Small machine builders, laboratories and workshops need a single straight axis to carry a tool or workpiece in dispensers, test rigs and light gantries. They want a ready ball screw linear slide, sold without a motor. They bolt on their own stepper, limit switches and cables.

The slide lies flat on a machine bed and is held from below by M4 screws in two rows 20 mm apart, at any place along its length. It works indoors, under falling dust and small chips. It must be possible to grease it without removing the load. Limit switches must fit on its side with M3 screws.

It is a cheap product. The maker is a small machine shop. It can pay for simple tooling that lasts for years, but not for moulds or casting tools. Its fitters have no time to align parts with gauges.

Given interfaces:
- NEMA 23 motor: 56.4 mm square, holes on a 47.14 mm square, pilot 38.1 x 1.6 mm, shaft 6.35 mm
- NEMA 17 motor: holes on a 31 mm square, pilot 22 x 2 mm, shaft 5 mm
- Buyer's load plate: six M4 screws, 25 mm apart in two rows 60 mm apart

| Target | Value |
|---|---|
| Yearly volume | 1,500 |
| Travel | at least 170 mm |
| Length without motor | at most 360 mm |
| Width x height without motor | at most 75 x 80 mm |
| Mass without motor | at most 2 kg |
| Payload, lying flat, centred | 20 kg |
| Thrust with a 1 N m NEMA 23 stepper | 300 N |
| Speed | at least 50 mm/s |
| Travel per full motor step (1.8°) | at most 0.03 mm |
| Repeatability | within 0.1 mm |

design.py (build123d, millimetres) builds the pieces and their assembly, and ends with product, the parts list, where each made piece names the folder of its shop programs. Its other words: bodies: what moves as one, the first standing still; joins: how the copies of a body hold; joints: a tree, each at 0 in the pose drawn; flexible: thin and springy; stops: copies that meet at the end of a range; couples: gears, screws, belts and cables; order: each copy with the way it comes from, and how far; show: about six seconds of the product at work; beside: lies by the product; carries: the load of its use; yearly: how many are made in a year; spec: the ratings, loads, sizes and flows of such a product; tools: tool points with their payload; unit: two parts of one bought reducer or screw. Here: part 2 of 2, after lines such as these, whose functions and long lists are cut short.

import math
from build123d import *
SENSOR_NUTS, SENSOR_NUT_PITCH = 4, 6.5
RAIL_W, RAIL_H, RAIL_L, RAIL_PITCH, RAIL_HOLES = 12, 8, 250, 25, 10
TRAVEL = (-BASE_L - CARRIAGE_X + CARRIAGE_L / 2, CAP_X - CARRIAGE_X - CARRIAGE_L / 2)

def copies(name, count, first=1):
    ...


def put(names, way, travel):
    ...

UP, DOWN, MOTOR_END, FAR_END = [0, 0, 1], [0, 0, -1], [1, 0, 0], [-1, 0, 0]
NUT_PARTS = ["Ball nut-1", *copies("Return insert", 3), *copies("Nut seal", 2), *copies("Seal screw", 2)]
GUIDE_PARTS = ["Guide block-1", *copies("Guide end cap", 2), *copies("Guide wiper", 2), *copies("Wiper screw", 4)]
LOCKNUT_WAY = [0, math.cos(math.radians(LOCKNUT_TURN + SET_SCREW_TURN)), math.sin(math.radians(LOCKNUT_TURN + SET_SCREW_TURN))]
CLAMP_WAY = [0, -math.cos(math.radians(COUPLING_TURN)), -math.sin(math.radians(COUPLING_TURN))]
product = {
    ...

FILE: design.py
    # The guide block slides from its keeper onto the rail at the base's open far end. The flange screws are tightened
    # before the far plate goes on, with the carriage run up to the bearing block, so that the nut has found the screw's axis
    "order": [
        {"put": ["Base-1"]},
        put(copies("Plate dowel", 2), MOTOR_END, 15),
        put(copies("Plate dowel", 2, 3), FAR_END, 15),
        put(copies("Block dowel", 2), UP, 45),
        put(["Guide rail-1"], UP, 40),
        put(copies("Rail screw", RAIL_HOLES), UP, 45),
        *[put([nut_copy], MOTOR_END, 35) for nut_copy in reversed(copies("Sensor nut", SENSOR_NUTS))],
        put(copies("Mounting nut", 2), MOTOR_END, 80),
        put(copies("Mounting nut", 2, 3), FAR_END, 40),
        put(GUIDE_PARTS, FAR_END, 210),
        put(["Carriage-1"], UP, 30),
        put(copies("Guide screw, thread lock", 4), UP, 45),
        {"group": "support", "steps": [
            {"put": ["Bearing block-1"]},
            put(["Fixed bearing outer ring-1", "Fixed bearing inner ring-1"], FAR_END, 15),
            put(["Bearing cap-1"], FAR_END, 10),
            put(copies("Cap screw, thread lock", 4), FAR_END, 15),
        ]},
        put(["@support"], UP, 40),
        put(copies("Block screw, thread lock", 2), UP, 60),
        {"group": "drive", "steps": [
            {"put": ["Ball screw-1", *NUT_PARTS]},
            put(["Grease nipple-1"], FAR_END, 10),
            put(["Far bearing outer ring-1", "Far bearing inner ring-1"], FAR_END, 15),
            put(["Circlip-1"], FAR_END, 10),
        ]},
        put(["@drive"], FAR_END, 295),
        put(["Locknut-1"], MOTOR_END, 45),
        put(["Set screw, thread lock-1"], LOCKNUT_WAY, 25),
        put(copies("Flange screw, thread lock", 4), FAR_END, 170),
        put(["Far plate-1"], FAR_END, 20),
        put(copies("Plate screw", 2, 3), FAR_END, 25),
        put(["Coupling-1"], MOTOR_END, 30),
        put(copies("Clamp screw", 2), CLAMP_WAY, 30),
        put(["Motor plate-1"], MOTOR_END, 20),
        put(copies("Plate screw", 2), MOTOR_END, 25),
        put(["Cover-1"], UP, 80),
    ],
    "show": [
        {"move": {"travel": TRAVEL[0] + 2}, "seconds": 2},
        {"move": {"travel": TRAVEL[1] - 2}, "seconds": 2.8},
        {"move": {"travel": 0}, "seconds": 1.2},
    ],
    "spec": {
        "grams": 1800,
        "mates": [["Motor plate-1", "NEMA 23"], ["Motor plate-1", "NEMA 17"]],
        # Rated for the buyer's NEMA 23 stepper of 1 N m, which is not supplied
        "work": [{"drive": "screw", "by": "motor", "out": "travel", "travel": TRAVEL[1] - TRAVEL[0], "newtons": 300, "rated": 1000}],
        "loads": [{"on": "Carriage-1", "newtons": 300, "way": MOTOR_END}],
    },
}
